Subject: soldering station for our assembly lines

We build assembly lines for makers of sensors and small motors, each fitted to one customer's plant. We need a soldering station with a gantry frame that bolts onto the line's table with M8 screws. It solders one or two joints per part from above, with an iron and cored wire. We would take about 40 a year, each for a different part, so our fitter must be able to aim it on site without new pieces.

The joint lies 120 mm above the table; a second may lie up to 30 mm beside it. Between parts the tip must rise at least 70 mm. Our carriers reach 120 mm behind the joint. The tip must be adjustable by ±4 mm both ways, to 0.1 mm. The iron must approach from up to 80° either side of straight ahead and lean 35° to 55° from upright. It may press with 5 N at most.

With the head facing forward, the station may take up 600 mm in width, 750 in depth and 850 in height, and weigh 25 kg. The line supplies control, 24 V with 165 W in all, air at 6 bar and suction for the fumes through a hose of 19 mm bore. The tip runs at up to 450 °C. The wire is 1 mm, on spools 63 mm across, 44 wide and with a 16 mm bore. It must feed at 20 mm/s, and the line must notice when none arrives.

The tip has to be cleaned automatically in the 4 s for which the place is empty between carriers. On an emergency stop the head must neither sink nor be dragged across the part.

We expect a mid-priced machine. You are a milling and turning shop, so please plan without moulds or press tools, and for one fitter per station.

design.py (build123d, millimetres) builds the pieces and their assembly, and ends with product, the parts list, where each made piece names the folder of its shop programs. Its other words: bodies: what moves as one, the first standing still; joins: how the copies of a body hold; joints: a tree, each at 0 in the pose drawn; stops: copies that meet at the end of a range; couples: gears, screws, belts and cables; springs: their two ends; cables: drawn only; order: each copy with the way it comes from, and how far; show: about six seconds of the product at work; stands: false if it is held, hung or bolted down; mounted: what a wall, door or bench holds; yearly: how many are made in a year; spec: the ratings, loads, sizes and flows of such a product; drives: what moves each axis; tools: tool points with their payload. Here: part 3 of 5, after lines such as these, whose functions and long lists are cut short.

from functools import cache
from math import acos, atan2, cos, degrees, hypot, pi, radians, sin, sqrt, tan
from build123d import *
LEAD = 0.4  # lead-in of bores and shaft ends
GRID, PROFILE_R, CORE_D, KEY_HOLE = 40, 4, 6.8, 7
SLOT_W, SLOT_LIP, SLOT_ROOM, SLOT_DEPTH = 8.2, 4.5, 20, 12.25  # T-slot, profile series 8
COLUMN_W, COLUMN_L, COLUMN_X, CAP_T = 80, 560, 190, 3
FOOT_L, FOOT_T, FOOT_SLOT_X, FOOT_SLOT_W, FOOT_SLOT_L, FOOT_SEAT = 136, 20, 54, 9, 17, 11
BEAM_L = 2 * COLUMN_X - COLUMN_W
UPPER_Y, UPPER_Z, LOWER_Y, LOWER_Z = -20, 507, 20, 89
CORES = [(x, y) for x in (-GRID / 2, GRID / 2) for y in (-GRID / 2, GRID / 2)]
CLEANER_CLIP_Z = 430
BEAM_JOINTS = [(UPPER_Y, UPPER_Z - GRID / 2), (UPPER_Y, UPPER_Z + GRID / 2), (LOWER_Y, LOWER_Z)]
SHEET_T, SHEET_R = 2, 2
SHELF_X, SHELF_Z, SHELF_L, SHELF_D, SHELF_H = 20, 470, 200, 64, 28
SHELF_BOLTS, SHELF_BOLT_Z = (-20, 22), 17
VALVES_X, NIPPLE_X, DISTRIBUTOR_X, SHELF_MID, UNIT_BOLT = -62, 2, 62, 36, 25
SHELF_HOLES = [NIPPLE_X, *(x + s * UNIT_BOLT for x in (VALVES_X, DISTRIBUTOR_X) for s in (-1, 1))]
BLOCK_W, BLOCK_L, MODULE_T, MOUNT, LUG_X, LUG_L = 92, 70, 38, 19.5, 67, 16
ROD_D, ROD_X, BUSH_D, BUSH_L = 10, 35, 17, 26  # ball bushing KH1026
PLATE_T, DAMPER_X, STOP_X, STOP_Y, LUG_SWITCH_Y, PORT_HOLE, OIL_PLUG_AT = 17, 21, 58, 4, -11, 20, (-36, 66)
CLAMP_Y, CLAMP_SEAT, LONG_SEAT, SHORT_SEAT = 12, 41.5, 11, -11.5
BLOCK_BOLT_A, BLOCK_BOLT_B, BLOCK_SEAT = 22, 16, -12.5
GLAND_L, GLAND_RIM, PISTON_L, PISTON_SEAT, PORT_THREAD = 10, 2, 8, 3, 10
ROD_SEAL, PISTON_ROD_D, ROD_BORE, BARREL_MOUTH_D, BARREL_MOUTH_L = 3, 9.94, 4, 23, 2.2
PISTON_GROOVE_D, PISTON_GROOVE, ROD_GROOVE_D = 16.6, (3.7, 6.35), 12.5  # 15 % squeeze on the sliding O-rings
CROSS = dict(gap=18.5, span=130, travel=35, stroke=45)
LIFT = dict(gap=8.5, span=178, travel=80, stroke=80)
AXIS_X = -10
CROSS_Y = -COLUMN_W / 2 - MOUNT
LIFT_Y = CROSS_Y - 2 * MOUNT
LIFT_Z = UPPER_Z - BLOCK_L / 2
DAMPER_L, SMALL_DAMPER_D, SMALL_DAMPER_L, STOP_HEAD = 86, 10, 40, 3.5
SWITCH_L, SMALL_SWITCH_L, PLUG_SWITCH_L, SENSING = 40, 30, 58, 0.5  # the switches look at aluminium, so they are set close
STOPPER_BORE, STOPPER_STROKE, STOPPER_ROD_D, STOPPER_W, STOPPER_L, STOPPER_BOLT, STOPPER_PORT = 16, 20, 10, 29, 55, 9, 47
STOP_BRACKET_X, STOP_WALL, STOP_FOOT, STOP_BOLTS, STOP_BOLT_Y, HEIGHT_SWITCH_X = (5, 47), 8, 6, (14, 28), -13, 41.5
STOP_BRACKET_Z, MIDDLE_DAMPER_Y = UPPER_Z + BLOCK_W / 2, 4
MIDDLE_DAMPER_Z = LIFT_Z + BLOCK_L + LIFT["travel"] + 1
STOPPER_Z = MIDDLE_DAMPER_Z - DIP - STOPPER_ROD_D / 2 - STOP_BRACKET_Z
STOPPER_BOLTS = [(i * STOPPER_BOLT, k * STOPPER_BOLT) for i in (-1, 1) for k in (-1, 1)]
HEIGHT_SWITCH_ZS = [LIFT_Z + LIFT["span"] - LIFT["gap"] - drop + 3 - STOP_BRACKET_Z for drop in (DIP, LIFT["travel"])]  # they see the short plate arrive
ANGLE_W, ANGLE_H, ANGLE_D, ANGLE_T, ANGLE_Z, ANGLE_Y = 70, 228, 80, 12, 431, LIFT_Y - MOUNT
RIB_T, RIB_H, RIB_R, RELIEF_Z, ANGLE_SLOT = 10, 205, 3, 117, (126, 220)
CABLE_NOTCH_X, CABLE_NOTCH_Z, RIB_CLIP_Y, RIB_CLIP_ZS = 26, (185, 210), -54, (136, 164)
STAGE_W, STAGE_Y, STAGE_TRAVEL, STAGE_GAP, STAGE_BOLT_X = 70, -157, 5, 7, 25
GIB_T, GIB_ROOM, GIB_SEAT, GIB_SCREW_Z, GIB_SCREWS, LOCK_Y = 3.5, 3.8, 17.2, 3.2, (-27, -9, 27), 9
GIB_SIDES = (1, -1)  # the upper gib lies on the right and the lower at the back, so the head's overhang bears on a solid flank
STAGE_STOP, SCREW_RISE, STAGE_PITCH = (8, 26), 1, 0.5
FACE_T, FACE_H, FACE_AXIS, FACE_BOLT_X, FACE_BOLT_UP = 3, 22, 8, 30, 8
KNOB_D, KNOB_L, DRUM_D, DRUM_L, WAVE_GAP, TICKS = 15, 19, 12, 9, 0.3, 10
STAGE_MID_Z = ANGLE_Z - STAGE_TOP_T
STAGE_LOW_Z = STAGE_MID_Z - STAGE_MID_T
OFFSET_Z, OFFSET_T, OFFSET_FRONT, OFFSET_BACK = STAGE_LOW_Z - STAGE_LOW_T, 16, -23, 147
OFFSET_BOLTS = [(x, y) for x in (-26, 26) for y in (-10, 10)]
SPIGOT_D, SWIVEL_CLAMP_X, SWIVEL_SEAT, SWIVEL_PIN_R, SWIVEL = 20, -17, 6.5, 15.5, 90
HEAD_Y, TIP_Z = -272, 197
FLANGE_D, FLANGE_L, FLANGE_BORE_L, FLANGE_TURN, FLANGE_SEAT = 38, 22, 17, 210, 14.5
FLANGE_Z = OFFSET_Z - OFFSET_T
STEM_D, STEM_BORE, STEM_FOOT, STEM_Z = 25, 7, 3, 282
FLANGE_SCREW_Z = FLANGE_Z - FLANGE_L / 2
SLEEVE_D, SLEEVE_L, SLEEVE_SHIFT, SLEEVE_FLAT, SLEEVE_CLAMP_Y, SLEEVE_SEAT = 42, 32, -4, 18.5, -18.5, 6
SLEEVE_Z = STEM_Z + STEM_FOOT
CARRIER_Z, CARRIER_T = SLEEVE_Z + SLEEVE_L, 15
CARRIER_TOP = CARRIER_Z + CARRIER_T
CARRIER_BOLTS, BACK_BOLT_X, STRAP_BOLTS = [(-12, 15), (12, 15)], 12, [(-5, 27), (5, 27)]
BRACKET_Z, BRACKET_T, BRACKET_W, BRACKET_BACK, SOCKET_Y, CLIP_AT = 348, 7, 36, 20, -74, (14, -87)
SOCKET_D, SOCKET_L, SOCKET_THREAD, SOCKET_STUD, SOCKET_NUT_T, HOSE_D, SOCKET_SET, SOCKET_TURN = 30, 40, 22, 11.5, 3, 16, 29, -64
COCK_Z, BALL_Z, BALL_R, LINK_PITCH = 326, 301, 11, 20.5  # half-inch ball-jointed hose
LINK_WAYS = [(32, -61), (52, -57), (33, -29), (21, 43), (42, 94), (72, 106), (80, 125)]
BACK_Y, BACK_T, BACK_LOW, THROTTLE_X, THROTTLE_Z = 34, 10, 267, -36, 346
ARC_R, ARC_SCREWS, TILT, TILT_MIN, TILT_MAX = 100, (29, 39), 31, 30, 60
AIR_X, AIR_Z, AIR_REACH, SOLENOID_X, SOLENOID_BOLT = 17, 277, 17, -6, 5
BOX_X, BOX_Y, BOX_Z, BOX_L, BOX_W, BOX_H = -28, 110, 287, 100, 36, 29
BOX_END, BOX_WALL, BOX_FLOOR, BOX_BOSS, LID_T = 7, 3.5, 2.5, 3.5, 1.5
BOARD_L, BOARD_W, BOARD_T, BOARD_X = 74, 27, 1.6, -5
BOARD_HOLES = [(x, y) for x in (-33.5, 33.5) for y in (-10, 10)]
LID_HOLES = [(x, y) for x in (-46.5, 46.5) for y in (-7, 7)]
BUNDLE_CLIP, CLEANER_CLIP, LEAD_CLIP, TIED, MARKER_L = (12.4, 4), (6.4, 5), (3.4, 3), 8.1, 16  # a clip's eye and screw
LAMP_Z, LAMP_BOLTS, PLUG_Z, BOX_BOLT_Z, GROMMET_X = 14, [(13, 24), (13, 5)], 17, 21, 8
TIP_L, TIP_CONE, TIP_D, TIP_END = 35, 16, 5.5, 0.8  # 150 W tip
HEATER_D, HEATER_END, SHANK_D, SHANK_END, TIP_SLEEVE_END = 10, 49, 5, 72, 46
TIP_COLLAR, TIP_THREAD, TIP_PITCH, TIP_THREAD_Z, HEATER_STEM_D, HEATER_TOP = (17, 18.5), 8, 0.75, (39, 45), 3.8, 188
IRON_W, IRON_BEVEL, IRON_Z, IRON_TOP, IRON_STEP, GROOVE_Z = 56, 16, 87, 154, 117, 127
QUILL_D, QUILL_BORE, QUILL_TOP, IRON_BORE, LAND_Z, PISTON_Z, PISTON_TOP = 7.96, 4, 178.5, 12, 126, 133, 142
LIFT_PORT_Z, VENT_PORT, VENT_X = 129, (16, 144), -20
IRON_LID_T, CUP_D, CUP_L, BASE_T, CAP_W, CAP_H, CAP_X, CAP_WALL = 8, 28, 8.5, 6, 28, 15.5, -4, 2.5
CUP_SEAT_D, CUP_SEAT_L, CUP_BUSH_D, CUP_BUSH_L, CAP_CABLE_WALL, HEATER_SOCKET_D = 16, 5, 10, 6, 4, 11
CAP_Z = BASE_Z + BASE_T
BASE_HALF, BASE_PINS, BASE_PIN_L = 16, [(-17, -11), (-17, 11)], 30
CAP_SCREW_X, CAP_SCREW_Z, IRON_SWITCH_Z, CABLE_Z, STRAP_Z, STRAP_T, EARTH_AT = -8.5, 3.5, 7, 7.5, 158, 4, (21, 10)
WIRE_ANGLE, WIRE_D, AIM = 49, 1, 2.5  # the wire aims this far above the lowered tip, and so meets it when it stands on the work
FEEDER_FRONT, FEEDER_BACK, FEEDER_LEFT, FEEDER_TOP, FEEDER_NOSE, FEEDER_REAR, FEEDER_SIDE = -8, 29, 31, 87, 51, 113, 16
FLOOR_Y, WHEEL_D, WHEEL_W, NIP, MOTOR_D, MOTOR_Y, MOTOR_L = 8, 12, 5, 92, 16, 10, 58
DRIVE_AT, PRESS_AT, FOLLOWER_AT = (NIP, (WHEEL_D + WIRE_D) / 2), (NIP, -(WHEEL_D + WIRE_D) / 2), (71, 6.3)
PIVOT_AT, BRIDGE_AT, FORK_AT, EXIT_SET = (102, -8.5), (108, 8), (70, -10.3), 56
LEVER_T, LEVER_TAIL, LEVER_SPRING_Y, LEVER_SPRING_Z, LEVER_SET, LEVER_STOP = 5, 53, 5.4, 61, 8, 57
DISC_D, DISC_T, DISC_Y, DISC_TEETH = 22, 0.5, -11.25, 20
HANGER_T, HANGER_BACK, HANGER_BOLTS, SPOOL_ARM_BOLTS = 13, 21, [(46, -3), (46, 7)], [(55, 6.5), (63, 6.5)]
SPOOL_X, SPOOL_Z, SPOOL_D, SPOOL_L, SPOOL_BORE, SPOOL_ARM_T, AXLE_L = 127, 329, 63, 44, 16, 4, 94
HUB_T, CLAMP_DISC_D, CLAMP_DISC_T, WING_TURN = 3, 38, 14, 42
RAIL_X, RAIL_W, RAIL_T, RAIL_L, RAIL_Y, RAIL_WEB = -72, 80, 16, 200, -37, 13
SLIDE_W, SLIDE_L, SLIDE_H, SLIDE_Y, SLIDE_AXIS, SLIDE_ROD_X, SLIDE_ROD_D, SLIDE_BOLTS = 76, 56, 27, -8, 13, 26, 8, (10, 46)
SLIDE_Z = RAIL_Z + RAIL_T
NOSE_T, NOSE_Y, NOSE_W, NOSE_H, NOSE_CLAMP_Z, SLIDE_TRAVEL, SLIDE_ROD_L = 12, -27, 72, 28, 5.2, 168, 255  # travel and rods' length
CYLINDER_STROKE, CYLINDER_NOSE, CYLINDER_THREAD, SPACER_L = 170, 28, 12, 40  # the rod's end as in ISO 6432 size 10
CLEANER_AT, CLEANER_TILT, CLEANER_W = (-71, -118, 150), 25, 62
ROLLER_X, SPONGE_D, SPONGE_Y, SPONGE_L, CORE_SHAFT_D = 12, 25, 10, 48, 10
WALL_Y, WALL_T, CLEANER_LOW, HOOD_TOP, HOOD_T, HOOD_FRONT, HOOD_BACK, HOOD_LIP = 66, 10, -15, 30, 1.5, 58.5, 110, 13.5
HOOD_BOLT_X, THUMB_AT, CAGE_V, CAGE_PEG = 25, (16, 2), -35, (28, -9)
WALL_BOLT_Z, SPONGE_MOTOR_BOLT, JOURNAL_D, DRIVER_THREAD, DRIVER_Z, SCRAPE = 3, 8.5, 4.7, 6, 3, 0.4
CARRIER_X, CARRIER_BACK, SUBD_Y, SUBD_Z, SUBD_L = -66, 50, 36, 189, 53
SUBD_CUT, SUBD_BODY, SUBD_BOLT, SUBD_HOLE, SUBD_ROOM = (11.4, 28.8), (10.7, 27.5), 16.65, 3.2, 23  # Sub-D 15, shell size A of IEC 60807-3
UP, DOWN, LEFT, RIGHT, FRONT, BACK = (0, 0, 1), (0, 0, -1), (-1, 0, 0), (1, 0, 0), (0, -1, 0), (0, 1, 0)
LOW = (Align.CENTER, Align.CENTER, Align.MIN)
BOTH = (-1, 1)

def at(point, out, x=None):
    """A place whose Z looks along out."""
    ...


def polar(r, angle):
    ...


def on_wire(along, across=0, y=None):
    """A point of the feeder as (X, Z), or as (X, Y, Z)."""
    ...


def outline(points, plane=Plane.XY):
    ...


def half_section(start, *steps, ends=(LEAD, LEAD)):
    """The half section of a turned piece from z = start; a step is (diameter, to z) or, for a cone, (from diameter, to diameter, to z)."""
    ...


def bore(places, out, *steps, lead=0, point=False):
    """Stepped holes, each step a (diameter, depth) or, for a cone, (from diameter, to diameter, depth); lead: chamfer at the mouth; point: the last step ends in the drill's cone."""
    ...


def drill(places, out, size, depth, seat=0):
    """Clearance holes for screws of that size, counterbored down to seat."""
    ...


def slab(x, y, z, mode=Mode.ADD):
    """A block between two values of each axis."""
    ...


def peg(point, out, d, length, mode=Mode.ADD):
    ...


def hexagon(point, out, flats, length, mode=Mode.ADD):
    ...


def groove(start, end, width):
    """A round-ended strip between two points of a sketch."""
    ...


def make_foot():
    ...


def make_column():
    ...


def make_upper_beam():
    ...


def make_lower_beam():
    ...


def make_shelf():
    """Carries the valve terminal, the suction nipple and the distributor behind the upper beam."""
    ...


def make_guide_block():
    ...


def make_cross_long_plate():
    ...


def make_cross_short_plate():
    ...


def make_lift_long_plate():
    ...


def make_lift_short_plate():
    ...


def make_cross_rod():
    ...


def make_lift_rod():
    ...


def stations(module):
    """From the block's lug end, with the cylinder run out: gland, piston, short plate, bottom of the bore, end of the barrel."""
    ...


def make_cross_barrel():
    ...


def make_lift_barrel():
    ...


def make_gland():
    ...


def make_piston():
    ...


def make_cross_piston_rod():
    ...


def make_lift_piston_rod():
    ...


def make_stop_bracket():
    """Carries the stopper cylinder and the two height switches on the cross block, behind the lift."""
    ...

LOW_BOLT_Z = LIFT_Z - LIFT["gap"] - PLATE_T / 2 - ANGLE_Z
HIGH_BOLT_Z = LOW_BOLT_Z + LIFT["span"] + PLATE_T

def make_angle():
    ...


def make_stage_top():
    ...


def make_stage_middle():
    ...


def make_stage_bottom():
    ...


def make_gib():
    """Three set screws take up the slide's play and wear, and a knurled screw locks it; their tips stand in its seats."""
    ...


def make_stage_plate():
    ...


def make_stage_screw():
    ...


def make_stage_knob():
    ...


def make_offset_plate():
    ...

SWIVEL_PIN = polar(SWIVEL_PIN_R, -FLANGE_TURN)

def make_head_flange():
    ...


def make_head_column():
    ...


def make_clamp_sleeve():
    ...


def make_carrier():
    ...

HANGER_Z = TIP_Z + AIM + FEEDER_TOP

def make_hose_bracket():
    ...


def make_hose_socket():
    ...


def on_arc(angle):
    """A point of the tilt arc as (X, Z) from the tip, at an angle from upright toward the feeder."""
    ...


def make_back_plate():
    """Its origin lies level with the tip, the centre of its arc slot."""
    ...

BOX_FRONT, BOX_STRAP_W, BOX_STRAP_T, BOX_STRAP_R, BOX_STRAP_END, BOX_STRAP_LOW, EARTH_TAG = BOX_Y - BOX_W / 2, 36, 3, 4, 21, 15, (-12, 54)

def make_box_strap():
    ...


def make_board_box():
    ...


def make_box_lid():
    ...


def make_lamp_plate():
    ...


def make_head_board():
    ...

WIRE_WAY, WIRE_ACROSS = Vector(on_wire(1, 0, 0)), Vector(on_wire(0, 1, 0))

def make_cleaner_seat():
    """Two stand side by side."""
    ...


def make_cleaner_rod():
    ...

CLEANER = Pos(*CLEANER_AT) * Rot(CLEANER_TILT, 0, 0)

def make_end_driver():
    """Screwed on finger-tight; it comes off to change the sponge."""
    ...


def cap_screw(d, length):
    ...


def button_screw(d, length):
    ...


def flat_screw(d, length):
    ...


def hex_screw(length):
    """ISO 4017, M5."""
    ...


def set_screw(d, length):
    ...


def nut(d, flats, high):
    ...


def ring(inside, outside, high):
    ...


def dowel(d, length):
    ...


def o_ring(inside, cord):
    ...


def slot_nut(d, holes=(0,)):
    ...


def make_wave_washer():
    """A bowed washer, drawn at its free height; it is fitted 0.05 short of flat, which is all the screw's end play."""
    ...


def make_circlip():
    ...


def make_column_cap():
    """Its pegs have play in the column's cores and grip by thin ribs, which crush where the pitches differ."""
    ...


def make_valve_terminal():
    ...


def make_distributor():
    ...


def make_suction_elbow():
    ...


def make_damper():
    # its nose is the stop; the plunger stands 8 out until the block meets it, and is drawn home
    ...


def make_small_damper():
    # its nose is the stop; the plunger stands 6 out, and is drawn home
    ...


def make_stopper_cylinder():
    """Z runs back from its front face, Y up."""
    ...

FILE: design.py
def make_stopper_rod():
    with BuildPart() as rod:
        revolve(half_section(-STOP_WALL, (STOPPER_ROD_D, 22 + STOPPER_STROKE), (STOPPER_BORE - 0.06, 22 + STOPPER_STROKE + 8), ends=(0.5, 0)))
    return rod.part


def make_oil_plug():
    with BuildPart() as plug:
        revolve(half_section(-3.5, (3.04, 0), (4.5, 0.6), ends=(0.3, 0.3)))
    return plug.part


@cache
def barrel_switch(d, length):
    with BuildPart() as switch:
        revolve(half_section(0, (d, length - 1), (d - 0.6, length), ends=(0.3, 0.5)))
    return switch.part


def make_switch_plug():
    with BuildPart() as plug:
        revolve(half_section(0, (10, 22), ends=(0.5, 1)))
        peg((0, 0, 18), RIGHT, 7, 22)
    return plug.part


@cache
def push_in(thread, reach, body, length):
    """A straight fitting for 4 mm tube."""
    with BuildPart() as fitting:
        revolve(half_section(-reach, (thread, 0), (body, length / 2), (7.5, length)))
        hexagon((0, 0, length / 2), UP, 8, length / 2 - 2)
        bore([(0, 0, length)], UP, (4.2, 5), (2.5, length + reach))
    return fitting.part


@cache
def banjo(high, reach, needle=0):
    """An M5 elbow whose outlet looks along X; with a needle, a one-way throttle."""
    with BuildPart() as fitting:
        revolve(half_section(-3.5, (5, 0), (8, high + 4), *[(5, high + 4 + needle / 2), (7, high + 4 + needle)] * bool(needle)))
        peg((0, 0, high), RIGHT, 6.5, reach)
        bore([(0, 0, -3.5)], DOWN, (2.5, high + 4.5))
        bore([(reach, 0, high)], RIGHT, (4.2, 4), (2.5, reach))
    return fitting.part


def make_cross_throttle():
    with BuildPart() as throttle:
        revolve(half_section(-5.5, (PORT_THREAD, 0), (13, 4), (9, 21), (11, 31), (8, 38)))
        peg((0, 0, 26), LEFT, 5.5, 13)
        bore([(0, 0, 38)], UP, (4.2, 5), (3, 43.5))
    return throttle.part


CHECK_Z, CHECK_D, CHECK_REACH, CHECK_TOP = 25.5, 21, 44, 49


def make_check_valve_bolt():
    with BuildPart() as bolt:
        revolve(half_section(-5.5, (PORT_THREAD, 0), (13, CHECK_Z - CHECK_D / 2), (12.03, CHECK_TOP - 3), (16, 11, CHECK_TOP + 1)))
        hexagon((0, 0, CHECK_Z + CHECK_D / 2), UP, 18, CHECK_TOP - 2 - CHECK_Z - CHECK_D / 2)
        hexagon((0, 0, CHECK_TOP + 1), UP, 7.5, 8)
        bore([(0, 0, -5.5)], DOWN, (4, CHECK_Z + 7.5))
        bore([(6, 0, CHECK_Z)], RIGHT, (4, 6))
        bore([(0, 0, CHECK_TOP + 9)], UP, (5, 5))
    return bolt.part


def make_check_valve_body():
    with BuildPart() as body:
        extrude(Pos(0, 0, CHECK_Z) * outline([polar(12.5, 22.5 + 45 * k) for k in range(8)]), CHECK_D / 2, both=True)
        peg((8, 0, CHECK_Z), RIGHT, CHECK_D - 1, CHECK_REACH - 8)
        slab((14, 31), (-3, 3), (CHECK_Z, CHECK_Z + 14))
        bore([(0, 0, CHECK_TOP)], UP, (12, CHECK_TOP))
        bore([(CHECK_REACH, 0, CHECK_Z)], RIGHT, (9, 8), (4, CHECK_REACH))
    return body.part


def make_cartridge():
    with BuildPart() as cartridge:
        revolve(half_section(-7, (9.04, 0), (18, 3), ends=(LEAD, 1)))
        bore([(0, 0, 3)], UP, (4.2, 10))
    return cartridge.part


def make_pilot_elbow():
    with BuildPart() as elbow:
        revolve(half_section(-3.5, (5, 0), (7, 9.5)))
        peg((0, 0, 5.5), RIGHT, 6.5, 12)
        peg((10, 0, 5.5), RIGHT, 8, 2)  # release collar
        bore([(12, 0, 5.5)], RIGHT, (4.2, 5))
    return elbow.part


def make_stem_elbow():
    """Its stem goes in along -Z; the outlet looks along X."""
    with BuildPart() as elbow:
        revolve(half_section(-8, (4.24, 4), (8, 20), ends=(0.3, 1)))
        peg((0, 0, 16), RIGHT, 7.6, 14)
        bore([(14, 0, 16)], RIGHT, (4.2, 5))
    return elbow.part


def make_iron_throttle():
    """Z runs out from the housing; its elbow hangs toward the tip, and the outlet looks along X."""
    with BuildPart() as throttle:
        revolve(half_section(-3.5, (5, 0), (8, 26), (5, 27), (7, 30)))
        hexagon((0, 0, 0), UP, 9, 11)
        peg((0, 0, 19), BACK, 7, 14)
        peg((-3.5, 11, 19), RIGHT, 7.6, 14)
        bore([(0, 0, -3.5)], DOWN, (2.5, 23))
        bore([(10.5, 11, 19)], RIGHT, (4.2, 4))
    return throttle.part


def make_y_piece():
    with BuildPart() as piece:
        revolve(half_section(0, (8, 16)))
        for side in BOTH:
            peg((side * 4, 0, 12), UP, 8.4, 16)
        bore([(s * 4, 0, 28) for s in BOTH], UP, (4.2, 5))
        bore([(0, 0, 0)], DOWN, (4.2, 5))
    return piece.part


def make_solenoid():
    with BuildPart() as valve:
        slab((-7, 13), (0, 10), (-12, 12))
        slab((-21, -7), (0, 10), (-12, 3))  # the coil lies to the side, well above the cleaner's hood
        drill([(0, 10, s * SOLENOID_BOLT) for s in BOTH], BACK, 3, 10)
        bore([(9, 0, -1)], FRONT, (2, 4))
        peg((9, 10, 4), BACK, 7, 7)
        bore([(9, 17, 4)], BACK, (4.2, 5))
    return valve.part


def make_head_plug():
    with BuildPart() as plug:
        revolve(half_section(-BOX_END - 2, (12, 0), (16, 3), (14.5, 34), (10, 42)))
        bore([(0, 0, 42)], UP, (6.2, 5))
    return plug.part


def clip_eye(inside, screw):
    return screw + 1.8 + inside / 2, 0, inside / 2 + 1


@cache
def grommet(inside, hole, wall):
    with BuildPart() as part:
        revolve(half_section(-wall - 1, (hole + 1.6, -wall), (hole, 0), (hole + 2, 2.5), ends=(0, 0.8)))
        bore([(0, 0, 2.5)], UP, (inside, wall + 3.5))
    return part.part


def make_lamp():
    with BuildPart() as lamp:
        revolve(half_section(0, (5.8, 1), (5, 6.1), (5, 3.6, 7.9), (3.6, 0.6, 8.6), ends=(0, 0)))
        slab((-1.5, 1.5), (-0.25, 0.25), (-4, 0))
    return lamp.part


@cache
def cable_clip(inside, screw, wide):
    """A P-clip; its eye lies along Y."""
    eye = clip_eye(inside, screw)
    with BuildPart() as clip:
        Cylinder(screw + 0.2, 1, align=LOW)
        slab((0, eye[0] - 0.5), (-wide / 2, wide / 2), (0, 1))
        peg((eye[0], -wide / 2, eye[2]), BACK, inside + 2, wide)
        bore([(eye[0], -wide / 2, eye[2])], FRONT, (inside, wide))
        drill([(0, 0, 1)], UP, screw, 1)
    return clip.part


def make_cap_gland():
    """A gland whose saddle clamps the heater cable."""
    with BuildPart() as gland:
        revolve(half_section(-CAP_CABLE_WALL, (10, 0), (11.5, 6)))
        slab((-2.5, 2.5), (-9.5, 9.5), (1.5, 6))
        for side in BOTH:
            peg((2.5, side * 7.4, 3.75), RIGHT, 4, 2.5)
        bore([(0, 0, 6)], UP, (8.1, CAP_CABLE_WALL + 6))
    return gland.part


def make_cable_tie():
    """Round the iron's throttle and the heater cable, which lies along X from it."""
    with BuildSketch() as held:
        groove((0, 0), (TIED, 0), 8)
    with BuildPart() as tie:
        with BuildSketch():
            offset(held.sketch, 0.9)
            add(held.sketch, mode=Mode.SUBTRACT)
        extrude(amount=2.5)
    return tie.part


def make_hose_tie():
    with BuildPart() as tie:
        add(ring(HOSE_D, HOSE_D + 2, 3))
        slab((HOSE_D / 2 + 0.2, HOSE_D / 2 + 4.5), (-2, 2), (-0.5, 3.5))
        extrude(outline([(HOSE_D / 2 + 2, 0), (HOSE_D / 2 + 23, 14), (HOSE_D / 2 + 22, 16.5), (HOSE_D / 2 + 2, 3)], Plane.XZ), 0.5, both=True)  # its tail
    return tie.part


def make_earth_tag():
    with BuildPart() as tag:
        Cylinder(3, 0.8, align=LOW)
        slab((0, 7), (-1.5, 1.5), (0, 0.8))
        peg((6, 0, 1.7), RIGHT, 3.4, 5)
        bore([(11, 0, 1.7)], RIGHT, (2.2, 4))
        bore([(0, 0, 0.8)], UP, (3.2, 0.8))
    return tag.part


def link_ball(z):
    """The half section of a hose link's ball about z, from its neck to its mouth."""
    neck = sqrt(BALL_R**2 - 6.8**2)
    ThreePointArc((6.8, z - neck), (BALL_R, z), (sqrt(BALL_R**2 - 8**2), z + 8))
    return (6.8, z - neck), (sqrt(BALL_R**2 - 8**2), z + 8)


def link_socket():
    """The half section of a hose link's socket about the origin, from its bore to its shoulder."""
    deep, mouth = (5.5, sqrt(BALL_R**2 - 5.5**2)), (sqrt(BALL_R**2 - 3.2**2), -3.2)
    ThreePointArc(deep, (BALL_R, 0), mouth)
    Line(mouth, (12, -3.2))
    ThreePointArc((12, -3.2), (12.5, 1.5), (9.8, 8.2))
    return deep, (9.8, 8.2)


def make_hose_link():
    with BuildPart() as link:
        with BuildSketch(Plane.XZ):
            with BuildLine():
                (deep, shoulder), (neck, mouth) = link_socket(), link_ball(LINK_PITCH)
                Line(shoulder, neck)
                Polyline(mouth, (5.5, mouth[1]), deep)
            make_face()
        revolve()
    return link.part


def make_nozzle():
    with BuildPart() as nozzle:
        with BuildSketch(Plane.XZ):
            with BuildLine():
                deep, shoulder = link_socket()
                Polyline(shoulder, (7.2, 16), (6, 38), (4.8, 38), deep)
            make_face()
        revolve()
    return nozzle.part


COCK_TOP = BRACKET_Z + BRACKET_T - SOCKET_STUD


def make_cock_body():
    """Z runs down from the socket."""
    middle, ball = COCK_TOP - COCK_Z, COCK_TOP - BALL_Z
    with BuildPart() as body:
        with BuildSketch(Plane.XZ):
            with BuildLine():
                neck, mouth = link_ball(ball)
                Polyline(mouth, (5.5, mouth[1]), (5.5, -9), (8, -9), (8, 0), (10, 0), (10, middle), (7.5, neck[1] - 3), neck)
            make_face()
        revolve()
        peg((0, -10, middle), BACK, 27, 20)
        bore([(0, 0, -9)], DOWN, (11, ball))
        bore([(0, -10, middle)], FRONT, (16, 20))
    return body.part


def make_cock_handle():
    """Z looks to the front."""
    with BuildPart() as handle:
        revolve(half_section(-13, (27, -10.1), (15.9, 10.1), (27, 15), ends=(0.8, 0.8)))
        slab((-17, 19), (-1.6, 1.6), (13, 21))
        bore([(0, 8, 0)], BACK, (11, 16))
    return handle.part


def make_heater():
    """A cartridge: its stem runs up the quill and plugs into the socket under the cap."""
    with BuildPart() as heater:
        nose = (7.2, TIP_THREAD_Z[0]), (TIP_THREAD, TIP_THREAD_Z[1]), (7, TIP_SLEEVE_END + 0.4)
        revolve(half_section(TIP_COLLAR[1], *nose, (HEATER_D, HEATER_END), (SHANK_D - 0.04, SHANK_END), (HEATER_STEM_D, HEATER_TOP), ends=(0.2, LEAD)))
        bore([(0, 0, TIP_COLLAR[1])], DOWN, (TIP_D, TIP_L - TIP_COLLAR[1] + 0.3))
    return heater.part


def make_tip():
    with BuildPart() as tip:
        revolve(half_section(0, (TIP_END, TIP_D - 0.04, TIP_CONE), (TIP_D - 0.04, TIP_COLLAR[0]), (6.8, TIP_COLLAR[1]), (TIP_D - 0.04, TIP_L), ends=(0, 0.3)))
    return tip.part


def make_heater_socket():
    """Sits on the quill's end, between the plug base and the cap's roof."""
    with BuildPart() as socket:
        revolve(half_section(0, (HEATER_SOCKET_D, CAP_H - CAP_WALL - 0.1)))
        bore([(0, 0, 0)], DOWN, (8, QUILL_TOP - CAP_Z), (HEATER_STEM_D + 0.04, HEATER_TOP - CAP_Z + 0.5))
    return socket.part


def make_piston_ring():
    with BuildPart() as seal:
        add(ring(10, IRON_BORE, 1.9))
        slab((0, IRON_BORE), (-0.05, 0.05), (0, 1.9), Mode.SUBTRACT)
    return seal.part


def make_earth_socket():
    with BuildPart() as socket:
        revolve(half_section(-6, (5, 0), (10, 12), ends=(LEAD, 1.5)))
        bore([(0, 0, 12)], UP, (4, 10))
    return socket.part


def gearmotor(d, length, boss):
    """The shaft side is at z = 0, the motor behind it."""
    revolve(half_section(-length, (d - 1, -0.5 * length), (d, 0), (boss, 1.4), ends=(1, 0)))


def make_feed_motor():
    with BuildPart() as motor:
        gearmotor(MOTOR_D - 0.03, MOTOR_L, 7)
        bore([(0, 0, 1.4)], UP, (3.05, 9))
    return motor.part


def make_feed_motor_shaft():
    with BuildPart() as shaft:
        revolve(half_section(-7.5, (2.99, 12), ends=(0, 0.3)))
        slab((1.1, 2), (-2, 2), (2.5, 12), Mode.SUBTRACT)
    return shaft.part


def make_sponge_motor():
    with BuildPart() as motor:
        gearmotor(25, 32, 7)
        bore([(0, 0, 1.4)], UP, (4.05, 9))
        bore([(0, s * SPONGE_MOTOR_BOLT, 0) for s in BOTH], UP, (3, 5))
    return motor.part


def make_sponge_motor_shaft():
    with BuildPart() as shaft:
        revolve(half_section(-7.5, (4, 10), ends=(0, 0.3)))
        peg((-3.75, 0, 4.5), RIGHT, 2, 7.5)
    return shaft.part


def make_fork_sensor():
    """X points at the disc's centre, Z to the front."""
    disc = FEEDER_FRONT - DISC_Y + DISC_T / 2
    with BuildPart() as fork:
        slab((-2.5, 8.5), (-3, 3), (0, 1.8))
        slab((3, 8.5), (-3, 3), (0, 7))
        slab((4.6, 8.5), (-3, 3), (disc - 1.2, disc + 1.2), Mode.SUBTRACT)
        drill([(0, 0, 1.8)], UP, 2, 1.8)
    return fork.part


def make_blanking_plug():
    with BuildPart() as plug:
        revolve(half_section(-5, (14.1, 0), (18, 0.8), ends=(LEAD, 0.3)))
    return plug.part


def make_spool():
    with BuildPart() as spool:
        revolve(half_section(0, (SPOOL_D, 2), (24, SPOOL_L - 2), (SPOOL_D, SPOOL_L), ends=(0.5, 0.5)))
        bore([(0, 0, 0)], DOWN, (SPOOL_BORE, SPOOL_L))
    return spool.part


def make_wing_screw():
    with BuildPart() as screw:
        revolve(half_section(-20, (4, 0), (7, 5, 5), ends=(0.5, 0)))
        extrude(outline([(-3, 1), (3, 1), (10, 8), (8, 11), (2, 5), (-2, 5), (-8, 11), (-10, 8)], Plane.XZ), 0.8, both=True)
    return screw.part


@cache
def thumb_screw(length):
    with BuildPart() as screw:
        revolve(half_section(-length, (3, 0), (6, 4), (12, 7)))
    return screw.part


CYLINDER_L, CYLINDER_PORTS, CYLINDER_BORE, CYLINDER_D = CYLINDER_STROKE + 50, (12, CYLINDER_STROKE + 43), 10, 11.3


def make_cleaner_cylinder():
    with BuildPart() as case:
        revolve(half_section(-12, (12, 0), (15, 18), (CYLINDER_D, CYLINDER_L - 14), (15, CYLINDER_L)))
        bore([(0, 0, -12)], DOWN, (4.06, 30), (CYLINDER_BORE, CYLINDER_L))
        bore([(0, 7.5, z) for z in CYLINDER_PORTS], BACK, (8.4, 0.5), (5, 4.2))
    return case.part


def make_cylinder_rod():
    piston = CYLINDER_NOSE + 18 + CYLINDER_STROKE
    with BuildPart() as rod:
        revolve(half_section(0, (4, piston), (CYLINDER_BORE - 0.06, piston + 10)))
    return rod.part


def make_reed_switch():
    with BuildPart() as switch:
        slab((-3, 3), (5, 11), (-7, 13))
        bore([(0, 0, 13)], UP, (CYLINDER_D, 20))
    return switch.part


def make_switch_band():
    with BuildSketch() as held:
        Circle(CYLINDER_D / 2)
        Polygon((-5.4, 1.4), (5.4, 1.4), (3, 11), (-3, 11), align=None)
    with BuildPart() as band:
        with BuildSketch():
            offset(held.sketch, 0.4)
            add(held.sketch, mode=Mode.SUBTRACT)
        extrude(amount=6)
    return band.part


def make_subd_socket():
    """Z looks out of the panel, Y along the row of pins."""
    with BuildPart() as socket:
        slab((-6.2, 6.2), (-19.6, 19.6), (0, 1))
        slab((-4.2, 4.2), (-12.4, 12.4), (0, 6))
        slab(*[(-w / 2, w / 2) for w in SUBD_BODY], (-7, 0))
        for side in BOTH:
            peg((0, side * SUBD_BOLT, 1), UP, 5, 5)
        bore([(0, s * SUBD_BOLT, 0) for s in BOTH], DOWN, (3, 5))
    return socket.part


def make_subd_plug():
    with BuildPart() as plug:
        extrude(outline([(-19, 6), (19, 6), (19, 30), (16, 35), (7, 40), (-7, 40), (-16, 35), (-19, 30)], Plane.YZ), 7.5, both=True)
        for side in BOTH:
            peg((0, side * 13, 34), UP, 4.5, SUBD_L - 34)  # thumb screw
            for z in (17, 21, 25, 29):  # grip
                slab((side * 6.9, side * 8), (-8, 8), (z, z + 2), Mode.SUBTRACT)
        bore([(0, 0, 40)], UP, (6.2, 5))
    return plug.part


# ================================================================ places
def way(lean, bearing):
    return Vector(*polar(sin(radians(lean)), bearing), -cos(radians(lean)))


def where(place, *point):
    return tuple((place * Pos(*point)).position)


COLUMNS = [s * COLUMN_X for s in BOTH]
SHELF = Pos(SHELF_X, 0, SHELF_Z)
VALVES, ELBOW, DISTRIBUTOR = (SHELF * Pos(x, SHELF_MID, SHEET_T) for x in (VALVES_X, NIPPLE_X, DISTRIBUTOR_X))
CROSS_AT, LIFT_AT = at((AXIS_X - BLOCK_L / 2, CROSS_Y, UPPER_Z), RIGHT, UP), Pos(AXIS_X, LIFT_Y, LIFT_Z)
MODULES = [(CROSS_AT, CROSS), (LIFT_AT, LIFT)]
LONG = [p * Pos(0, 0, -m["gap"] - PLATE_T) for p, m in MODULES]
SHORT = [p * Pos(0, 0, stations(m)[2]) for p, m in MODULES]
GLAND, PISTON, BARREL_END = ([p * Pos(0, 0, stations(m)[k]) for p, m in MODULES] for k in (0, 1, 4))
STROKE_END = [p * Pos(0, 0, BLOCK_L + m["travel"]) for p, m in MODULES]
ROD_PORTS = [p * at((0, 0, 0), DOWN, (*polar(1, turn), 0)) for (p, _), turn in zip(MODULES, (-20, 20))]
LUG_SWITCHES = [p * Pos(STOP_X, LUG_SWITCH_Y, SENSING - m["gap"]) for p, m in MODULES]
SMALL_DAMPERS = [*(p * Pos(STOP_X, STOP_Y, 0) for p, _ in MODULES), Pos(AXIS_X + DAMPER_X, LIFT_Y + MIDDLE_DAMPER_Y, MIDDLE_DAMPER_Z)]
STOP_BRACKET = Pos(AXIS_X, CROSS_Y - MOUNT, STOP_BRACKET_Z)
STOPPER = STOP_BRACKET * at((DAMPER_X, STOP_WALL, STOPPER_Z), BACK, LEFT)

STOPPER_ELBOW = STOPPER * at((0, STOPPER_W / 2, STOPPER_PORT), BACK, UP)
HEIGHT_SWITCHES = [STOP_BRACKET * at((HEIGHT_SWITCH_X, MODULE_T - 2 * MOUNT + SENSING, z), BACK, RIGHT) for z in HEIGHT_SWITCH_ZS]
CARTRIDGE = BARREL_END[1] * at((CHECK_REACH, 0, CHECK_Z), RIGHT, BACK)
STEM_ELBOW = CARTRIDGE * Pos(0, 0, 1)
Y_PIECES = [at((80, -82, 694), (-0.8, 0, 0.6), (0.6, 0, 0.8)), at((-64.5, 68, 536), BACK, RIGHT)]
ANGLE = Pos(AXIS_X, ANGLE_Y, ANGLE_Z)
RIB_CLIPS = [ANGLE * at((RIB_T / 2, RIB_CLIP_Y, z), RIGHT, BACK) for z in RIB_CLIP_ZS]
COLUMN_CLIP = at((-BEAM_L / 2, LOWER_Y, CLEANER_CLIP_Z), RIGHT, BACK)
STAGE = Pos(AXIS_X, STAGE_Y, 0)
SLIDES = [STAGE * Pos(0, 0, STAGE_MID_Z), STAGE * Pos(0, 0, STAGE_LOW_Z) * Rot(0, 0, -90)]
GIBS = [p * Rot(0, 0, 90 - 90 * side) for p, side in zip(SLIDES, GIB_SIDES)]
FACES = [p * at((0, -STAGE_W / 2 - STAGE_GAP, SCREW_RISE), FRONT, RIGHT) for p in SLIDES]
KNOBS = [p * Pos(0, 0, FACE_T + WAVE_GAP) for p in FACES]
HEAD = Pos(AXIS_X, HEAD_Y, 0)
FLANGE = HEAD * Pos(0, 0, FLANGE_Z) * Rot(0, 0, FLANGE_TURN)
SOCKET = HEAD * Pos(0, SOCKET_Y, BRACKET_Z + BRACKET_T) * Rot(0, 0, SOCKET_TURN)
CLIP = HEAD * at((*CLIP_AT, BRACKET_Z), DOWN, RIGHT)
BALLS = [Vector(AXIS_X, HEAD_Y + SOCKET_Y, BALL_Z)]
for link_way in LINK_WAYS[:-1]:
    BALLS.append(BALLS[-1] + way(*link_way) * LINK_PITCH)
LINKS = [at(p, way(*w)) for p, w in zip(BALLS, LINK_WAYS)]
TIP = HEAD * Pos(0, 0, TIP_Z)
FEEDER = TIP * Pos(0, 0, AIM)
BACK_FACE = BACK_Y + BACK_T
THROTTLE = HEAD * Pos(THROTTLE_X, BACK_Y + BACK_T / 2, THROTTLE_Z)
AIR_OUT = HEAD * at((THROTTLE_X, BACK_FACE, THROTTLE_Z - 12), BACK)
AIR_IN = HEAD * at((AIR_X, BACK_Y, AIR_Z), FRONT, DOWN)
SOLENOID = HEAD * Pos(SOLENOID_X, BACK_FACE, AIR_Z + 1)
TILT_SCREWS = [TIP * at((on_arc(a - TILT)[0], BACK_FACE, on_arc(a - TILT)[1]), BACK) for a in ARC_SCREWS]
BOX = HEAD * Pos(BOX_X, BOX_Y, BOX_Z)
TAG = HEAD * Pos(*EARTH_TAG, CARRIER_TOP + BOX_STRAP_T) * Rot(0, 0, 180)
BOARD = BOX * Pos(BOARD_X, 0, BOX_FLOOR + BOX_BOSS)
LAMP_PLATE = BOX * at((-BOX_L / 2, 0, 0), LEFT, FRONT)
IRON = TIP * Rot(0, -TILT, 0)
STRAP = IRON * at((0, -IRON_W / 2, STRAP_Z), FRONT, RIGHT)
IRON_SWITCH = IRON * at((0, -BASE_HALF - SENSING, CAP_Z + IRON_SWITCH_Z), FRONT)
CAP_GLAND = IRON * at((CAP_X - CAP_W / 2, 0, CAP_Z + CABLE_Z), LEFT, UP)
LIFT_PORT = IRON * at((-IRON_W / 2, 0, LIFT_PORT_Z), LEFT, BACK)
CABLE_TIE = LIFT_PORT * Pos(0, 0, 23) * Rot(0, 0, 225)
VENT = IRON * at((-IRON_W / 2, *VENT_PORT), LEFT, BACK)
MOTOR = FEEDER * at(on_wire(*DRIVE_AT, MOTOR_Y), FRONT, RIGHT)
DRIVE_WHEEL = FEEDER * at(on_wire(*DRIVE_AT, 0), BACK, RIGHT)
FOLLOWER = FEEDER * at(on_wire(*FOLLOWER_AT, 0), FRONT, RIGHT)
PIVOT = FEEDER * at(on_wire(*PIVOT_AT, FLOOR_Y), FRONT, RIGHT)
ROLLER = FEEDER * at(on_wire(*PRESS_AT, FLOOR_Y - 0.2), FRONT)
FEEDER_FACE = FEEDER * at((0, FEEDER_FRONT, 0), FRONT, RIGHT)
FORK = FEEDER * at(on_wire(*FORK_AT, FEEDER_FRONT), FRONT, WIRE_ACROSS)
LEVER_SPRING = FEEDER * at((FEEDER_LEFT + LEVER_SET, LEVER_SPRING_Y, LEVER_SPRING_Z), RIGHT)
WIRE = FEEDER * at((0, 0, 0), WIRE_WAY, WIRE_ACROSS)
WIRE_END, WIRE_L = 22, 120
HANGER = HEAD * Pos(0, 0, HANGER_Z)
AXLE = HEAD * at((SPOOL_X, HANGER_BACK, SPOOL_Z), FRONT, RIGHT)
CLAMP_DISC = AXLE * Pos(0, 0, HUB_T + SPOOL_L) * Rot(0, 0, WING_TURN)
SLIDE = Pos(RAIL_X, SLIDE_Y, SLIDE_Z)
NOSE = Pos(RAIL_X, NOSE_Y, SLIDE_Z)
CYLINDER = SLIDE * at((0, SLIDE_L, SLIDE_AXIS), BACK, LEFT)
CYLINDER_FITTINGS = [CYLINDER * at((0, 7, z), BACK, (0.5, 0, s * sqrt(0.75))) for z, s in zip(CYLINDER_PORTS, (1, -1))]
# over the piston at each end of the slide's travel, the front one turned aside from its throttle
REEDS = [CYLINDER * Pos(0, 0, z) * Rot(0, 0, turn) for z, turn in ((26, 90), (CYLINDER_L - 34, 0))]
SUBD = at((CARRIER_X, SUBD_Y, SUBD_Z), LEFT, FRONT)
ROLLERS = [CLEANER * at((s * ROLLER_X, 0, 0), BACK, RIGHT) for s in (1, -1)]
SPONGE_MOTOR = CLEANER * at((ROLLER_X, WALL_Y + WALL_T, 0), FRONT, RIGHT)
THUMB = CLEANER * at((-CLEANER_W / 2, *THUMB_AT), LEFT)
MARKERS = [at((-108, -291, 310), (-11, 11, 0)), at((63, -287, 284), (5, 0, 19)), at((137, -59.5, 555), (1, 0.5, 8))]

if __name__ == "__main__":
    foot, column, column_cap, guide_block = make_foot(), make_column(), make_column_cap(), make_guide_block()
    cross_rod, lift_rod, cleaner_rod, gland, piston, damper = make_cross_rod(), make_lift_rod(), make_cleaner_rod(), make_gland(), make_piston(), make_damper()
    stage_plate, stage_screw, stage_knob, hose_link = make_stage_plate(), make_stage_screw(), make_stage_knob(), make_hose_link()
    wave_washer, end_driver, reed_switch, switch_band = make_wave_washer(), make_end_driver(), make_reed_switch(), make_switch_band()
    small_damper, oil_plug, gib, y_piece, air_elbow, cleaner_seat = make_small_damper(), make_oil_plug(), make_gib(), make_y_piece(), make_pilot_elbow(), make_cleaner_seat()
    assembly = Compound(children=[
        *[Pos(x, 0, 0) * foot for x in COLUMNS],  # Foot
        *[Pos(x, 0, FOOT_T) * column for x in COLUMNS],  # Column
        *[at((x + u, v, FOOT_T - FOOT_SEAT), DOWN) * cap_screw(8, 25) for x in COLUMNS for u, v in CORES],  # Foot screw
        *[Pos(x, 0, FOOT_T + COLUMN_L) * column_cap for x in COLUMNS],  # Column cap
        at((0, UPPER_Y, UPPER_Z), RIGHT, UP) * make_upper_beam(),  # Upper beam-1
        at((0, LOWER_Y, LOWER_Z), RIGHT, UP) * make_lower_beam(),  # Lower beam-1
        *[at((s * (BEAM_L / 2 + SLOT_LIP), y, z), (s, 0, 0)) * button_screw(8, 20) for y, z in BEAM_JOINTS for s in BOTH],  # Beam screw
        SHELF * make_shelf(),  # Shelf-1
        *[SHELF * at((x, 0, SHELF_BOLT_Z), BACK, RIGHT) * slot_nut(5) for x in SHELF_BOLTS],  # Shelf nut
        *[SHELF * at((x, SHEET_T, SHELF_BOLT_Z), BACK) * button_screw(5, 12) for x in SHELF_BOLTS],  # Shelf screw
        VALVES * make_valve_terminal(),  # Valve terminal-1
        ELBOW * make_suction_elbow(),  # Suction elbow-1
        DISTRIBUTOR * make_distributor(),  # Distributor-1
        *[SHELF * at((x, SHELF_MID, 0), DOWN) * button_screw(4, 8) for x in SHELF_HOLES],  # Unit screw
        COLUMN_CLIP * Rot(0, 0, 90) * slot_nut(5),  # Column clip nut-1
        COLUMN_CLIP * cable_clip(*CLEANER_CLIP, 10),  # Column clip-1
        COLUMN_CLIP * Pos(0, 0, 1) * button_screw(5, 12),  # Column clip screw-1
        *[p * guide_block for p, _ in MODULES],  # Guide block
        *[p * Pos(s * ROD_X, 0, z) * ring(ROD_D + 0.04, BUSH_D, BUSH_L) for p, _ in MODULES for z in (0, BLOCK_L - BUSH_L) for s in BOTH],  # Ball bushing
        *[p * at((OIL_PLUG_AT[0], MOUNT - MODULE_T, OIL_PLUG_AT[1]), FRONT) * oil_plug for p, _ in MODULES],  # Oil plug
        LONG[0] * make_cross_long_plate(),  # Cross long plate-1
        SHORT[0] * make_cross_short_plate(),  # Cross short plate-1
        LONG[1] * make_lift_long_plate(),  # Lift long plate-1
        SHORT[1] * make_lift_short_plate(),  # Lift short plate-1
        *[LONG[0] * Pos(s * ROD_X, 0, 0) * cross_rod for s in BOTH],  # Cross rod
        *[LONG[1] * Pos(s * ROD_X, 0, 0) * lift_rod for s in BOTH],  # Lift rod
        *[p * at((s * CLAMP_SEAT, CLAMP_Y, PLATE_T / 2), (s, 0, 0)) * cap_screw(4, 16) for pair in zip(LONG, SHORT) for p in pair for s in BOTH],  # Rod clamp screw
        GLAND[0] * Pos(0, 0, GLAND_RIM) * make_cross_barrel(),  # Cross barrel-1
        GLAND[1] * Pos(0, 0, GLAND_RIM) * make_lift_barrel(),  # Lift barrel-1
        *[p * gland for p in GLAND],  # Gland
        *[p * Pos(0, 0, ROD_SEAL) * o_ring(10, 1.5) for p in GLAND],  # Rod seal
        *[p * Pos(0, 0, GLAND_RIM + 1) * o_ring(20, 1.5) for p in GLAND],  # Gland seal
        *[p * piston for p in PISTON],  # Piston
        *[p * Pos(0, 0, sum(PISTON_GROOVE) / 2) * o_ring(16.5, 2) for p in PISTON],  # Piston seal
        *[p * Pos(0, 0, PISTON_L) * flat_screw(5, 10) for p in PISTON],  # Piston screw
        CROSS_AT * make_cross_piston_rod(),  # Cross piston rod-1
        LIFT_AT * make_lift_piston_rod(),  # Lift piston rod-1
        *[p * banjo(4, 12, 6) for p in ROD_PORTS],  # Rod throttle
        CROSS_AT * Pos(STOP_X, STOP_Y, -STOP_HEAD) * hex_screw(25),  # Cross stop screw-1
        LIFT_AT * Pos(STOP_X, STOP_Y, -STOP_HEAD) * hex_screw(12),  # Lift stop screw-1
        *[p * Pos(STOP_X, STOP_Y, PLATE_T) * nut(5, 8, 2.5) for p in LONG],  # Stop nut
        *[p * Pos(-DAMPER_X, 0, 0) * damper for p in STROKE_END],  # Shock absorber
        *[p * Pos(-DAMPER_X, 0, z) * Rot(0, 0, 30) * nut(12, 14, 4) for z in (PLATE_T, -4) for p in SHORT],  # Absorber nut
        *[p * small_damper for p in SMALL_DAMPERS],  # Small absorber
        *[p * Pos(0, 0, LUG_L) * nut(SMALL_DAMPER_D, 13, 3) for p in SMALL_DAMPERS[:2]],  # Small absorber nut
        SHORT[1] * Pos(DAMPER_X, MIDDLE_DAMPER_Y, -3) * Rot(0, 0, 30) * nut(SMALL_DAMPER_D, 13, 3),  # Small absorber nut-3
        *[p * barrel_switch(8, SWITCH_L) for p in LUG_SWITCHES],  # End switch
        STROKE_END[0] * Pos(DAMPER_X, 0, SENSING) * barrel_switch(8, PLUG_SWITCH_L),  # Cross switch-1
        STROKE_END[0] * Pos(DAMPER_X, 0, SENSING + PLUG_SWITCH_L) * make_switch_plug(),  # Cross switch plug-1
        *[p * Pos(STOP_X, LUG_SWITCH_Y, LUG_L) * nut(8, 11, 2.5) for p, _ in MODULES],  # Switch nut
        *[SHORT[0] * Pos(DAMPER_X, 0, z) * Rot(0, 0, 30) * nut(8, 11, 2.5) for z in (PLATE_T, -2.5)],  # Switch nut
        BARREL_END[0] * make_cross_throttle(),  # Cross throttle-1
        BARREL_END[1] * make_check_valve_bolt(),  # Check valve bolt-1
        BARREL_END[1] * make_check_valve_body(),  # Check valve body-1
        CARTRIDGE * make_cartridge(),  # Push-in cartridge-1
        STEM_ELBOW * make_stem_elbow(),  # Stem elbow-1
        BARREL_END[1] * Pos(0, 0, CHECK_TOP + 9) * air_elbow,  # Pilot elbow-1
        *[p * y_piece for p in Y_PIECES],  # Y connector
        *[p * at((s * GRID / 2, -MOUNT, PLATE_T / 2), BACK, UP) * slot_nut(5) for p in (LONG[0], SHORT[0]) for s in BOTH],  # Cross nut
        *[LONG[0] * at((s * GRID / 2, LONG_SEAT, PLATE_T / 2), BACK) * cap_screw(5, 40) for s in BOTH],  # Long plate screw
        *[SHORT[0] * at((s * GRID / 2, SHORT_SEAT, PLATE_T / 2), BACK) * cap_screw(5, 16) for s in BOTH],  # Short plate screw
        *[LIFT_AT * at((i * BLOCK_BOLT_A, BLOCK_SEAT, BLOCK_L / 2 + k * BLOCK_BOLT_B), FRONT) * cap_screw(4, 40) for i in BOTH for k in BOTH],  # Block screw
        STOP_BRACKET * make_stop_bracket(),  # Stop bracket-1
        *[STOP_BRACKET * Pos(x, MOUNT - STOP_BOLT_Y, STOP_FOOT) * flat_screw(4, 12) for x in STOP_BOLTS],  # Stop bracket screw
        STOPPER * make_stopper_cylinder(),  # Stopper cylinder-1
        STOPPER * make_stopper_rod(),  # Stopper rod-1
        *[STOPPER * at((x, y, -STOP_WALL), DOWN) * flat_screw(4, 16) for x, y in STOPPER_BOLTS],  # Stopper screw
        STOPPER_ELBOW * air_elbow,  # Stopper elbow-1
        *[p * barrel_switch(5, SMALL_SWITCH_L) for p in HEIGHT_SWITCHES],  # Height switch
        *[STOP_BRACKET * at((HEIGHT_SWITCH_X, STOP_WALL, z), BACK, UP) * nut(5, 7, 2.5) for z in HEIGHT_SWITCH_ZS],  # Height switch nut
        ANGLE * make_angle(),  # Angle-1
        *[ANGLE * at((s * GRID / 2, y, z), FRONT) * ring(6.4, 16, 1.6) for y, z in ((-ANGLE_T, LOW_BOLT_Z), (1 - ANGLE_T, HIGH_BOLT_Z)) for s in BOTH],  # Angle washer
        *[ANGLE * at((s * GRID / 2, -ANGLE_T - 1.6, LOW_BOLT_Z), FRONT) * cap_screw(6, 30) for s in BOTH],  # Lower angle screw
        *[ANGLE * at((s * GRID / 2, -ANGLE_T - 0.6, HIGH_BOLT_Z), FRONT) * cap_screw(6, 20) for s in BOTH],  # Upper angle screw
        *[p * cable_clip(*BUNDLE_CLIP, 8) for p in RIB_CLIPS],  # Rib clip
        *[p * Pos(0, 0, 1) * cap_screw(4, 6) for p in RIB_CLIPS],  # Rib clip screw
        SLIDES[0] * make_stage_top(),  # Stage top-1
        STAGE * Pos(0, 0, STAGE_LOW_Z) * make_stage_middle(),  # Stage middle-1
        STAGE * Pos(0, 0, OFFSET_Z) * make_stage_bottom(),  # Stage bottom-1
        *[p * gib for p in GIBS],  # Gib
        *[p * at((GIB_SEAT + 10, y, GIB_SCREW_Z), RIGHT) * set_screw(3, 10) for p in GIBS for y in GIB_SCREWS],  # Gib screw
        *[p * at((GIB_SEAT + 20, LOCK_Y, GIB_SCREW_Z), RIGHT) * thumb_screw(20) for p in GIBS],  # Lock screw
        *[STAGE * Pos(s * STAGE_BOLT_X, 0, ANGLE_Z + ANGLE_T) * ring(5.3, 10, 1) for s in BOTH],  # Stage washer
        *[STAGE * Pos(s * STAGE_BOLT_X, 0, ANGLE_Z + ANGLE_T + 1) * cap_screw(5, 25) for s in BOTH],  # Stage bolt
        *[p * Pos(*STAGE_STOP, 11.5) * set_screw(3, 8) for p in SLIDES],  # Stage stop
        *[p * stage_plate for p in FACES],  # Stage plate
        *[p * Pos(s * FACE_BOLT_X, FACE_BOLT_UP, FACE_T) * button_screw(3, 8) for p in FACES for s in BOTH],  # Stage plate screw
        *[p * stage_screw for p in FACES],  # Lead screw
        *[p * Pos(0, 0, FACE_T - 0.075) * wave_washer for p in FACES],  # Wave washer
        *[p * stage_knob for p in KNOBS],  # Knob
        *[p * at((3.95 / 2 + 4, 0, 5.5), RIGHT) * set_screw(3, 4) for p in KNOBS],  # Knob screw
        HEAD * Pos(0, 0, OFFSET_Z) * make_offset_plate(),  # Offset plate-1
        *[STAGE * at((x, y, FLANGE_Z + 6), DOWN) * cap_screw(4, 16) for x, y in OFFSET_BOLTS],  # Offset screw
        HEAD * at((SWIVEL_CLAMP_X, OFFSET_FRONT + SWIVEL_SEAT, OFFSET_Z - OFFSET_T / 2), FRONT) * cap_screw(6, 30),  # Swivel screw-1
        FLANGE * make_head_flange(),  # Head flange-1
        FLANGE * Pos(*SWIVEL_PIN, -7) * dowel(4, 10),  # Swivel pin-1
        HEAD * Pos(0, 0, OFFSET_Z + 0.05) * make_circlip(),  # Circlip-1
        HEAD * Pos(0, 0, STEM_Z) * Rot(0, 0, FLANGE_TURN) * make_head_column(),  # Head column-1
        FLANGE * at((FLANGE_SEAT, 0, FLANGE_SCREW_Z - FLANGE_Z), RIGHT) * cap_screw(5, 10),  # Flange screw-1
        HEAD * at((0, 0, STEM_Z), DOWN) * push_in(8, 7, 11, 22),  # Column fitting-1
        HEAD * Pos(0, 0, SLEEVE_Z) * make_clamp_sleeve(),  # Clamp sleeve-1
        HEAD * at((SLEEVE_SEAT, SLEEVE_CLAMP_Y, SLEEVE_Z + SLEEVE_L / 2), RIGHT) * cap_screw(4, 20),  # Sleeve screw-1
        HEAD * Pos(0, 0, CARRIER_Z) * make_carrier(),  # Carrier-1
        *[HEAD * Pos(x, y, CARRIER_TOP - 6) * cap_screw(4, 16) for x, y in CARRIER_BOLTS],  # Carrier screw
        HEAD * Pos(0, 0, BRACKET_Z) * make_hose_bracket(),  # Hose bracket-1
        HEAD * at((0, (STEM_D - 0.03) / 2 + 6, BRACKET_Z + BRACKET_T / 2), BACK) * set_screw(4, 6),  # Bracket screw-1
        CLIP * cable_clip(*LEAD_CLIP, 6),  # Cable clip-1
        CLIP * Pos(0, 0, 1) * cap_screw(3, 6),  # Clip screw-1
        SOCKET * make_hose_socket(),  # Hose socket-1
        SOCKET * at((HOSE_D / 2 + 5.5, 0, SOCKET_SET), RIGHT) * set_screw(4, 6),  # Hose screw-1
        SOCKET * Pos(0, 0, SOCKET_L + 0.5) * Rot(0, 0, 45) * make_hose_tie(),  # Hose tie-1
        HEAD * Pos(0, SOCKET_Y, BRACKET_Z - SOCKET_NUT_T) * nut(SOCKET_THREAD, 27, SOCKET_NUT_T),  # Socket nut-1
        HEAD * at((0, SOCKET_Y, COCK_TOP), DOWN, RIGHT) * make_cock_body(),  # Cock body-1
        HEAD * at((0, SOCKET_Y, COCK_Z), FRONT, RIGHT) * make_cock_handle(),  # Cock handle-1
        *[p * hose_link for p in LINKS[:-1]],  # Hose link
        LINKS[-1] * make_nozzle(),  # Nozzle-1
        TIP * Pos(0, BACK_Y, 0) * make_back_plate(),  # Back plate-1
        *[HEAD * at((s * BACK_BOLT_X, BACK_FACE, CARRIER_Z + CARRIER_T / 2), BACK) * cap_screw(5, 20) for s in BOTH],  # Back plate screw
        THROTTLE * banjo(4, 15, 6),  # Lift throttle-1
        AIR_OUT * push_in(5, 3.5, 8, 12),  # Air outlet-1
        AIR_IN * banjo(AIR_REACH, 11),  # Air inlet-1
        HEAD * at((28, BACK_Y + BACK_T / 2, AIR_Z), RIGHT) * set_screw(4, 4),  # Air plug-1
        SOLENOID * make_solenoid(),  # Solenoid valve-1
        *[SOLENOID * at((0, 10, s * SOLENOID_BOLT), BACK) * cap_screw(3, 16) for s in BOTH],  # Solenoid screw
        HEAD * Pos(0, 0, BOX_Z) * make_box_strap(),  # Box strap-1
        *[HEAD * Pos(x, y, CARRIER_TOP + BOX_STRAP_T) * cap_screw(3, 8) for x, y in STRAP_BOLTS],  # Strap screw
        *[HEAD * at((x, BOX_FRONT - BOX_STRAP_T, BOX_Z + BOX_BOLT_Z), FRONT) * cap_screw(3, 6) for x, _ in STRAP_BOLTS],  # Box screw
        TAG * make_earth_tag(),  # Earth tag-1
        TAG * Pos(0, 0, 0.8) * cap_screw(3, 6),  # Earth screw-1
        BOX * make_board_box(),  # Board box-1
        BOARD * make_head_board(),  # Head board-1
        *[BOARD * Pos(x, y, BOARD_T) * cap_screw(2.5, 6) for x, y in BOARD_HOLES],  # Board screw
        BOX * Pos(0, 0, BOX_H) * make_box_lid(),  # Box lid-1
        *[BOX * Pos(x, y, BOX_H + LID_T) * cap_screw(2.5, 6) for x, y in LID_HOLES],  # Box lid screw
        BOX * Pos(GROMMET_X, 0, BOX_H + LID_T) * grommet(9.5, 15, LID_T),  # Box grommet-1
        BOX * at((BOX_L / 2, 0, PLUG_Z), RIGHT) * make_head_plug(),  # Head plug-1
        LAMP_PLATE * make_lamp_plate(),  # Lamp plate-1
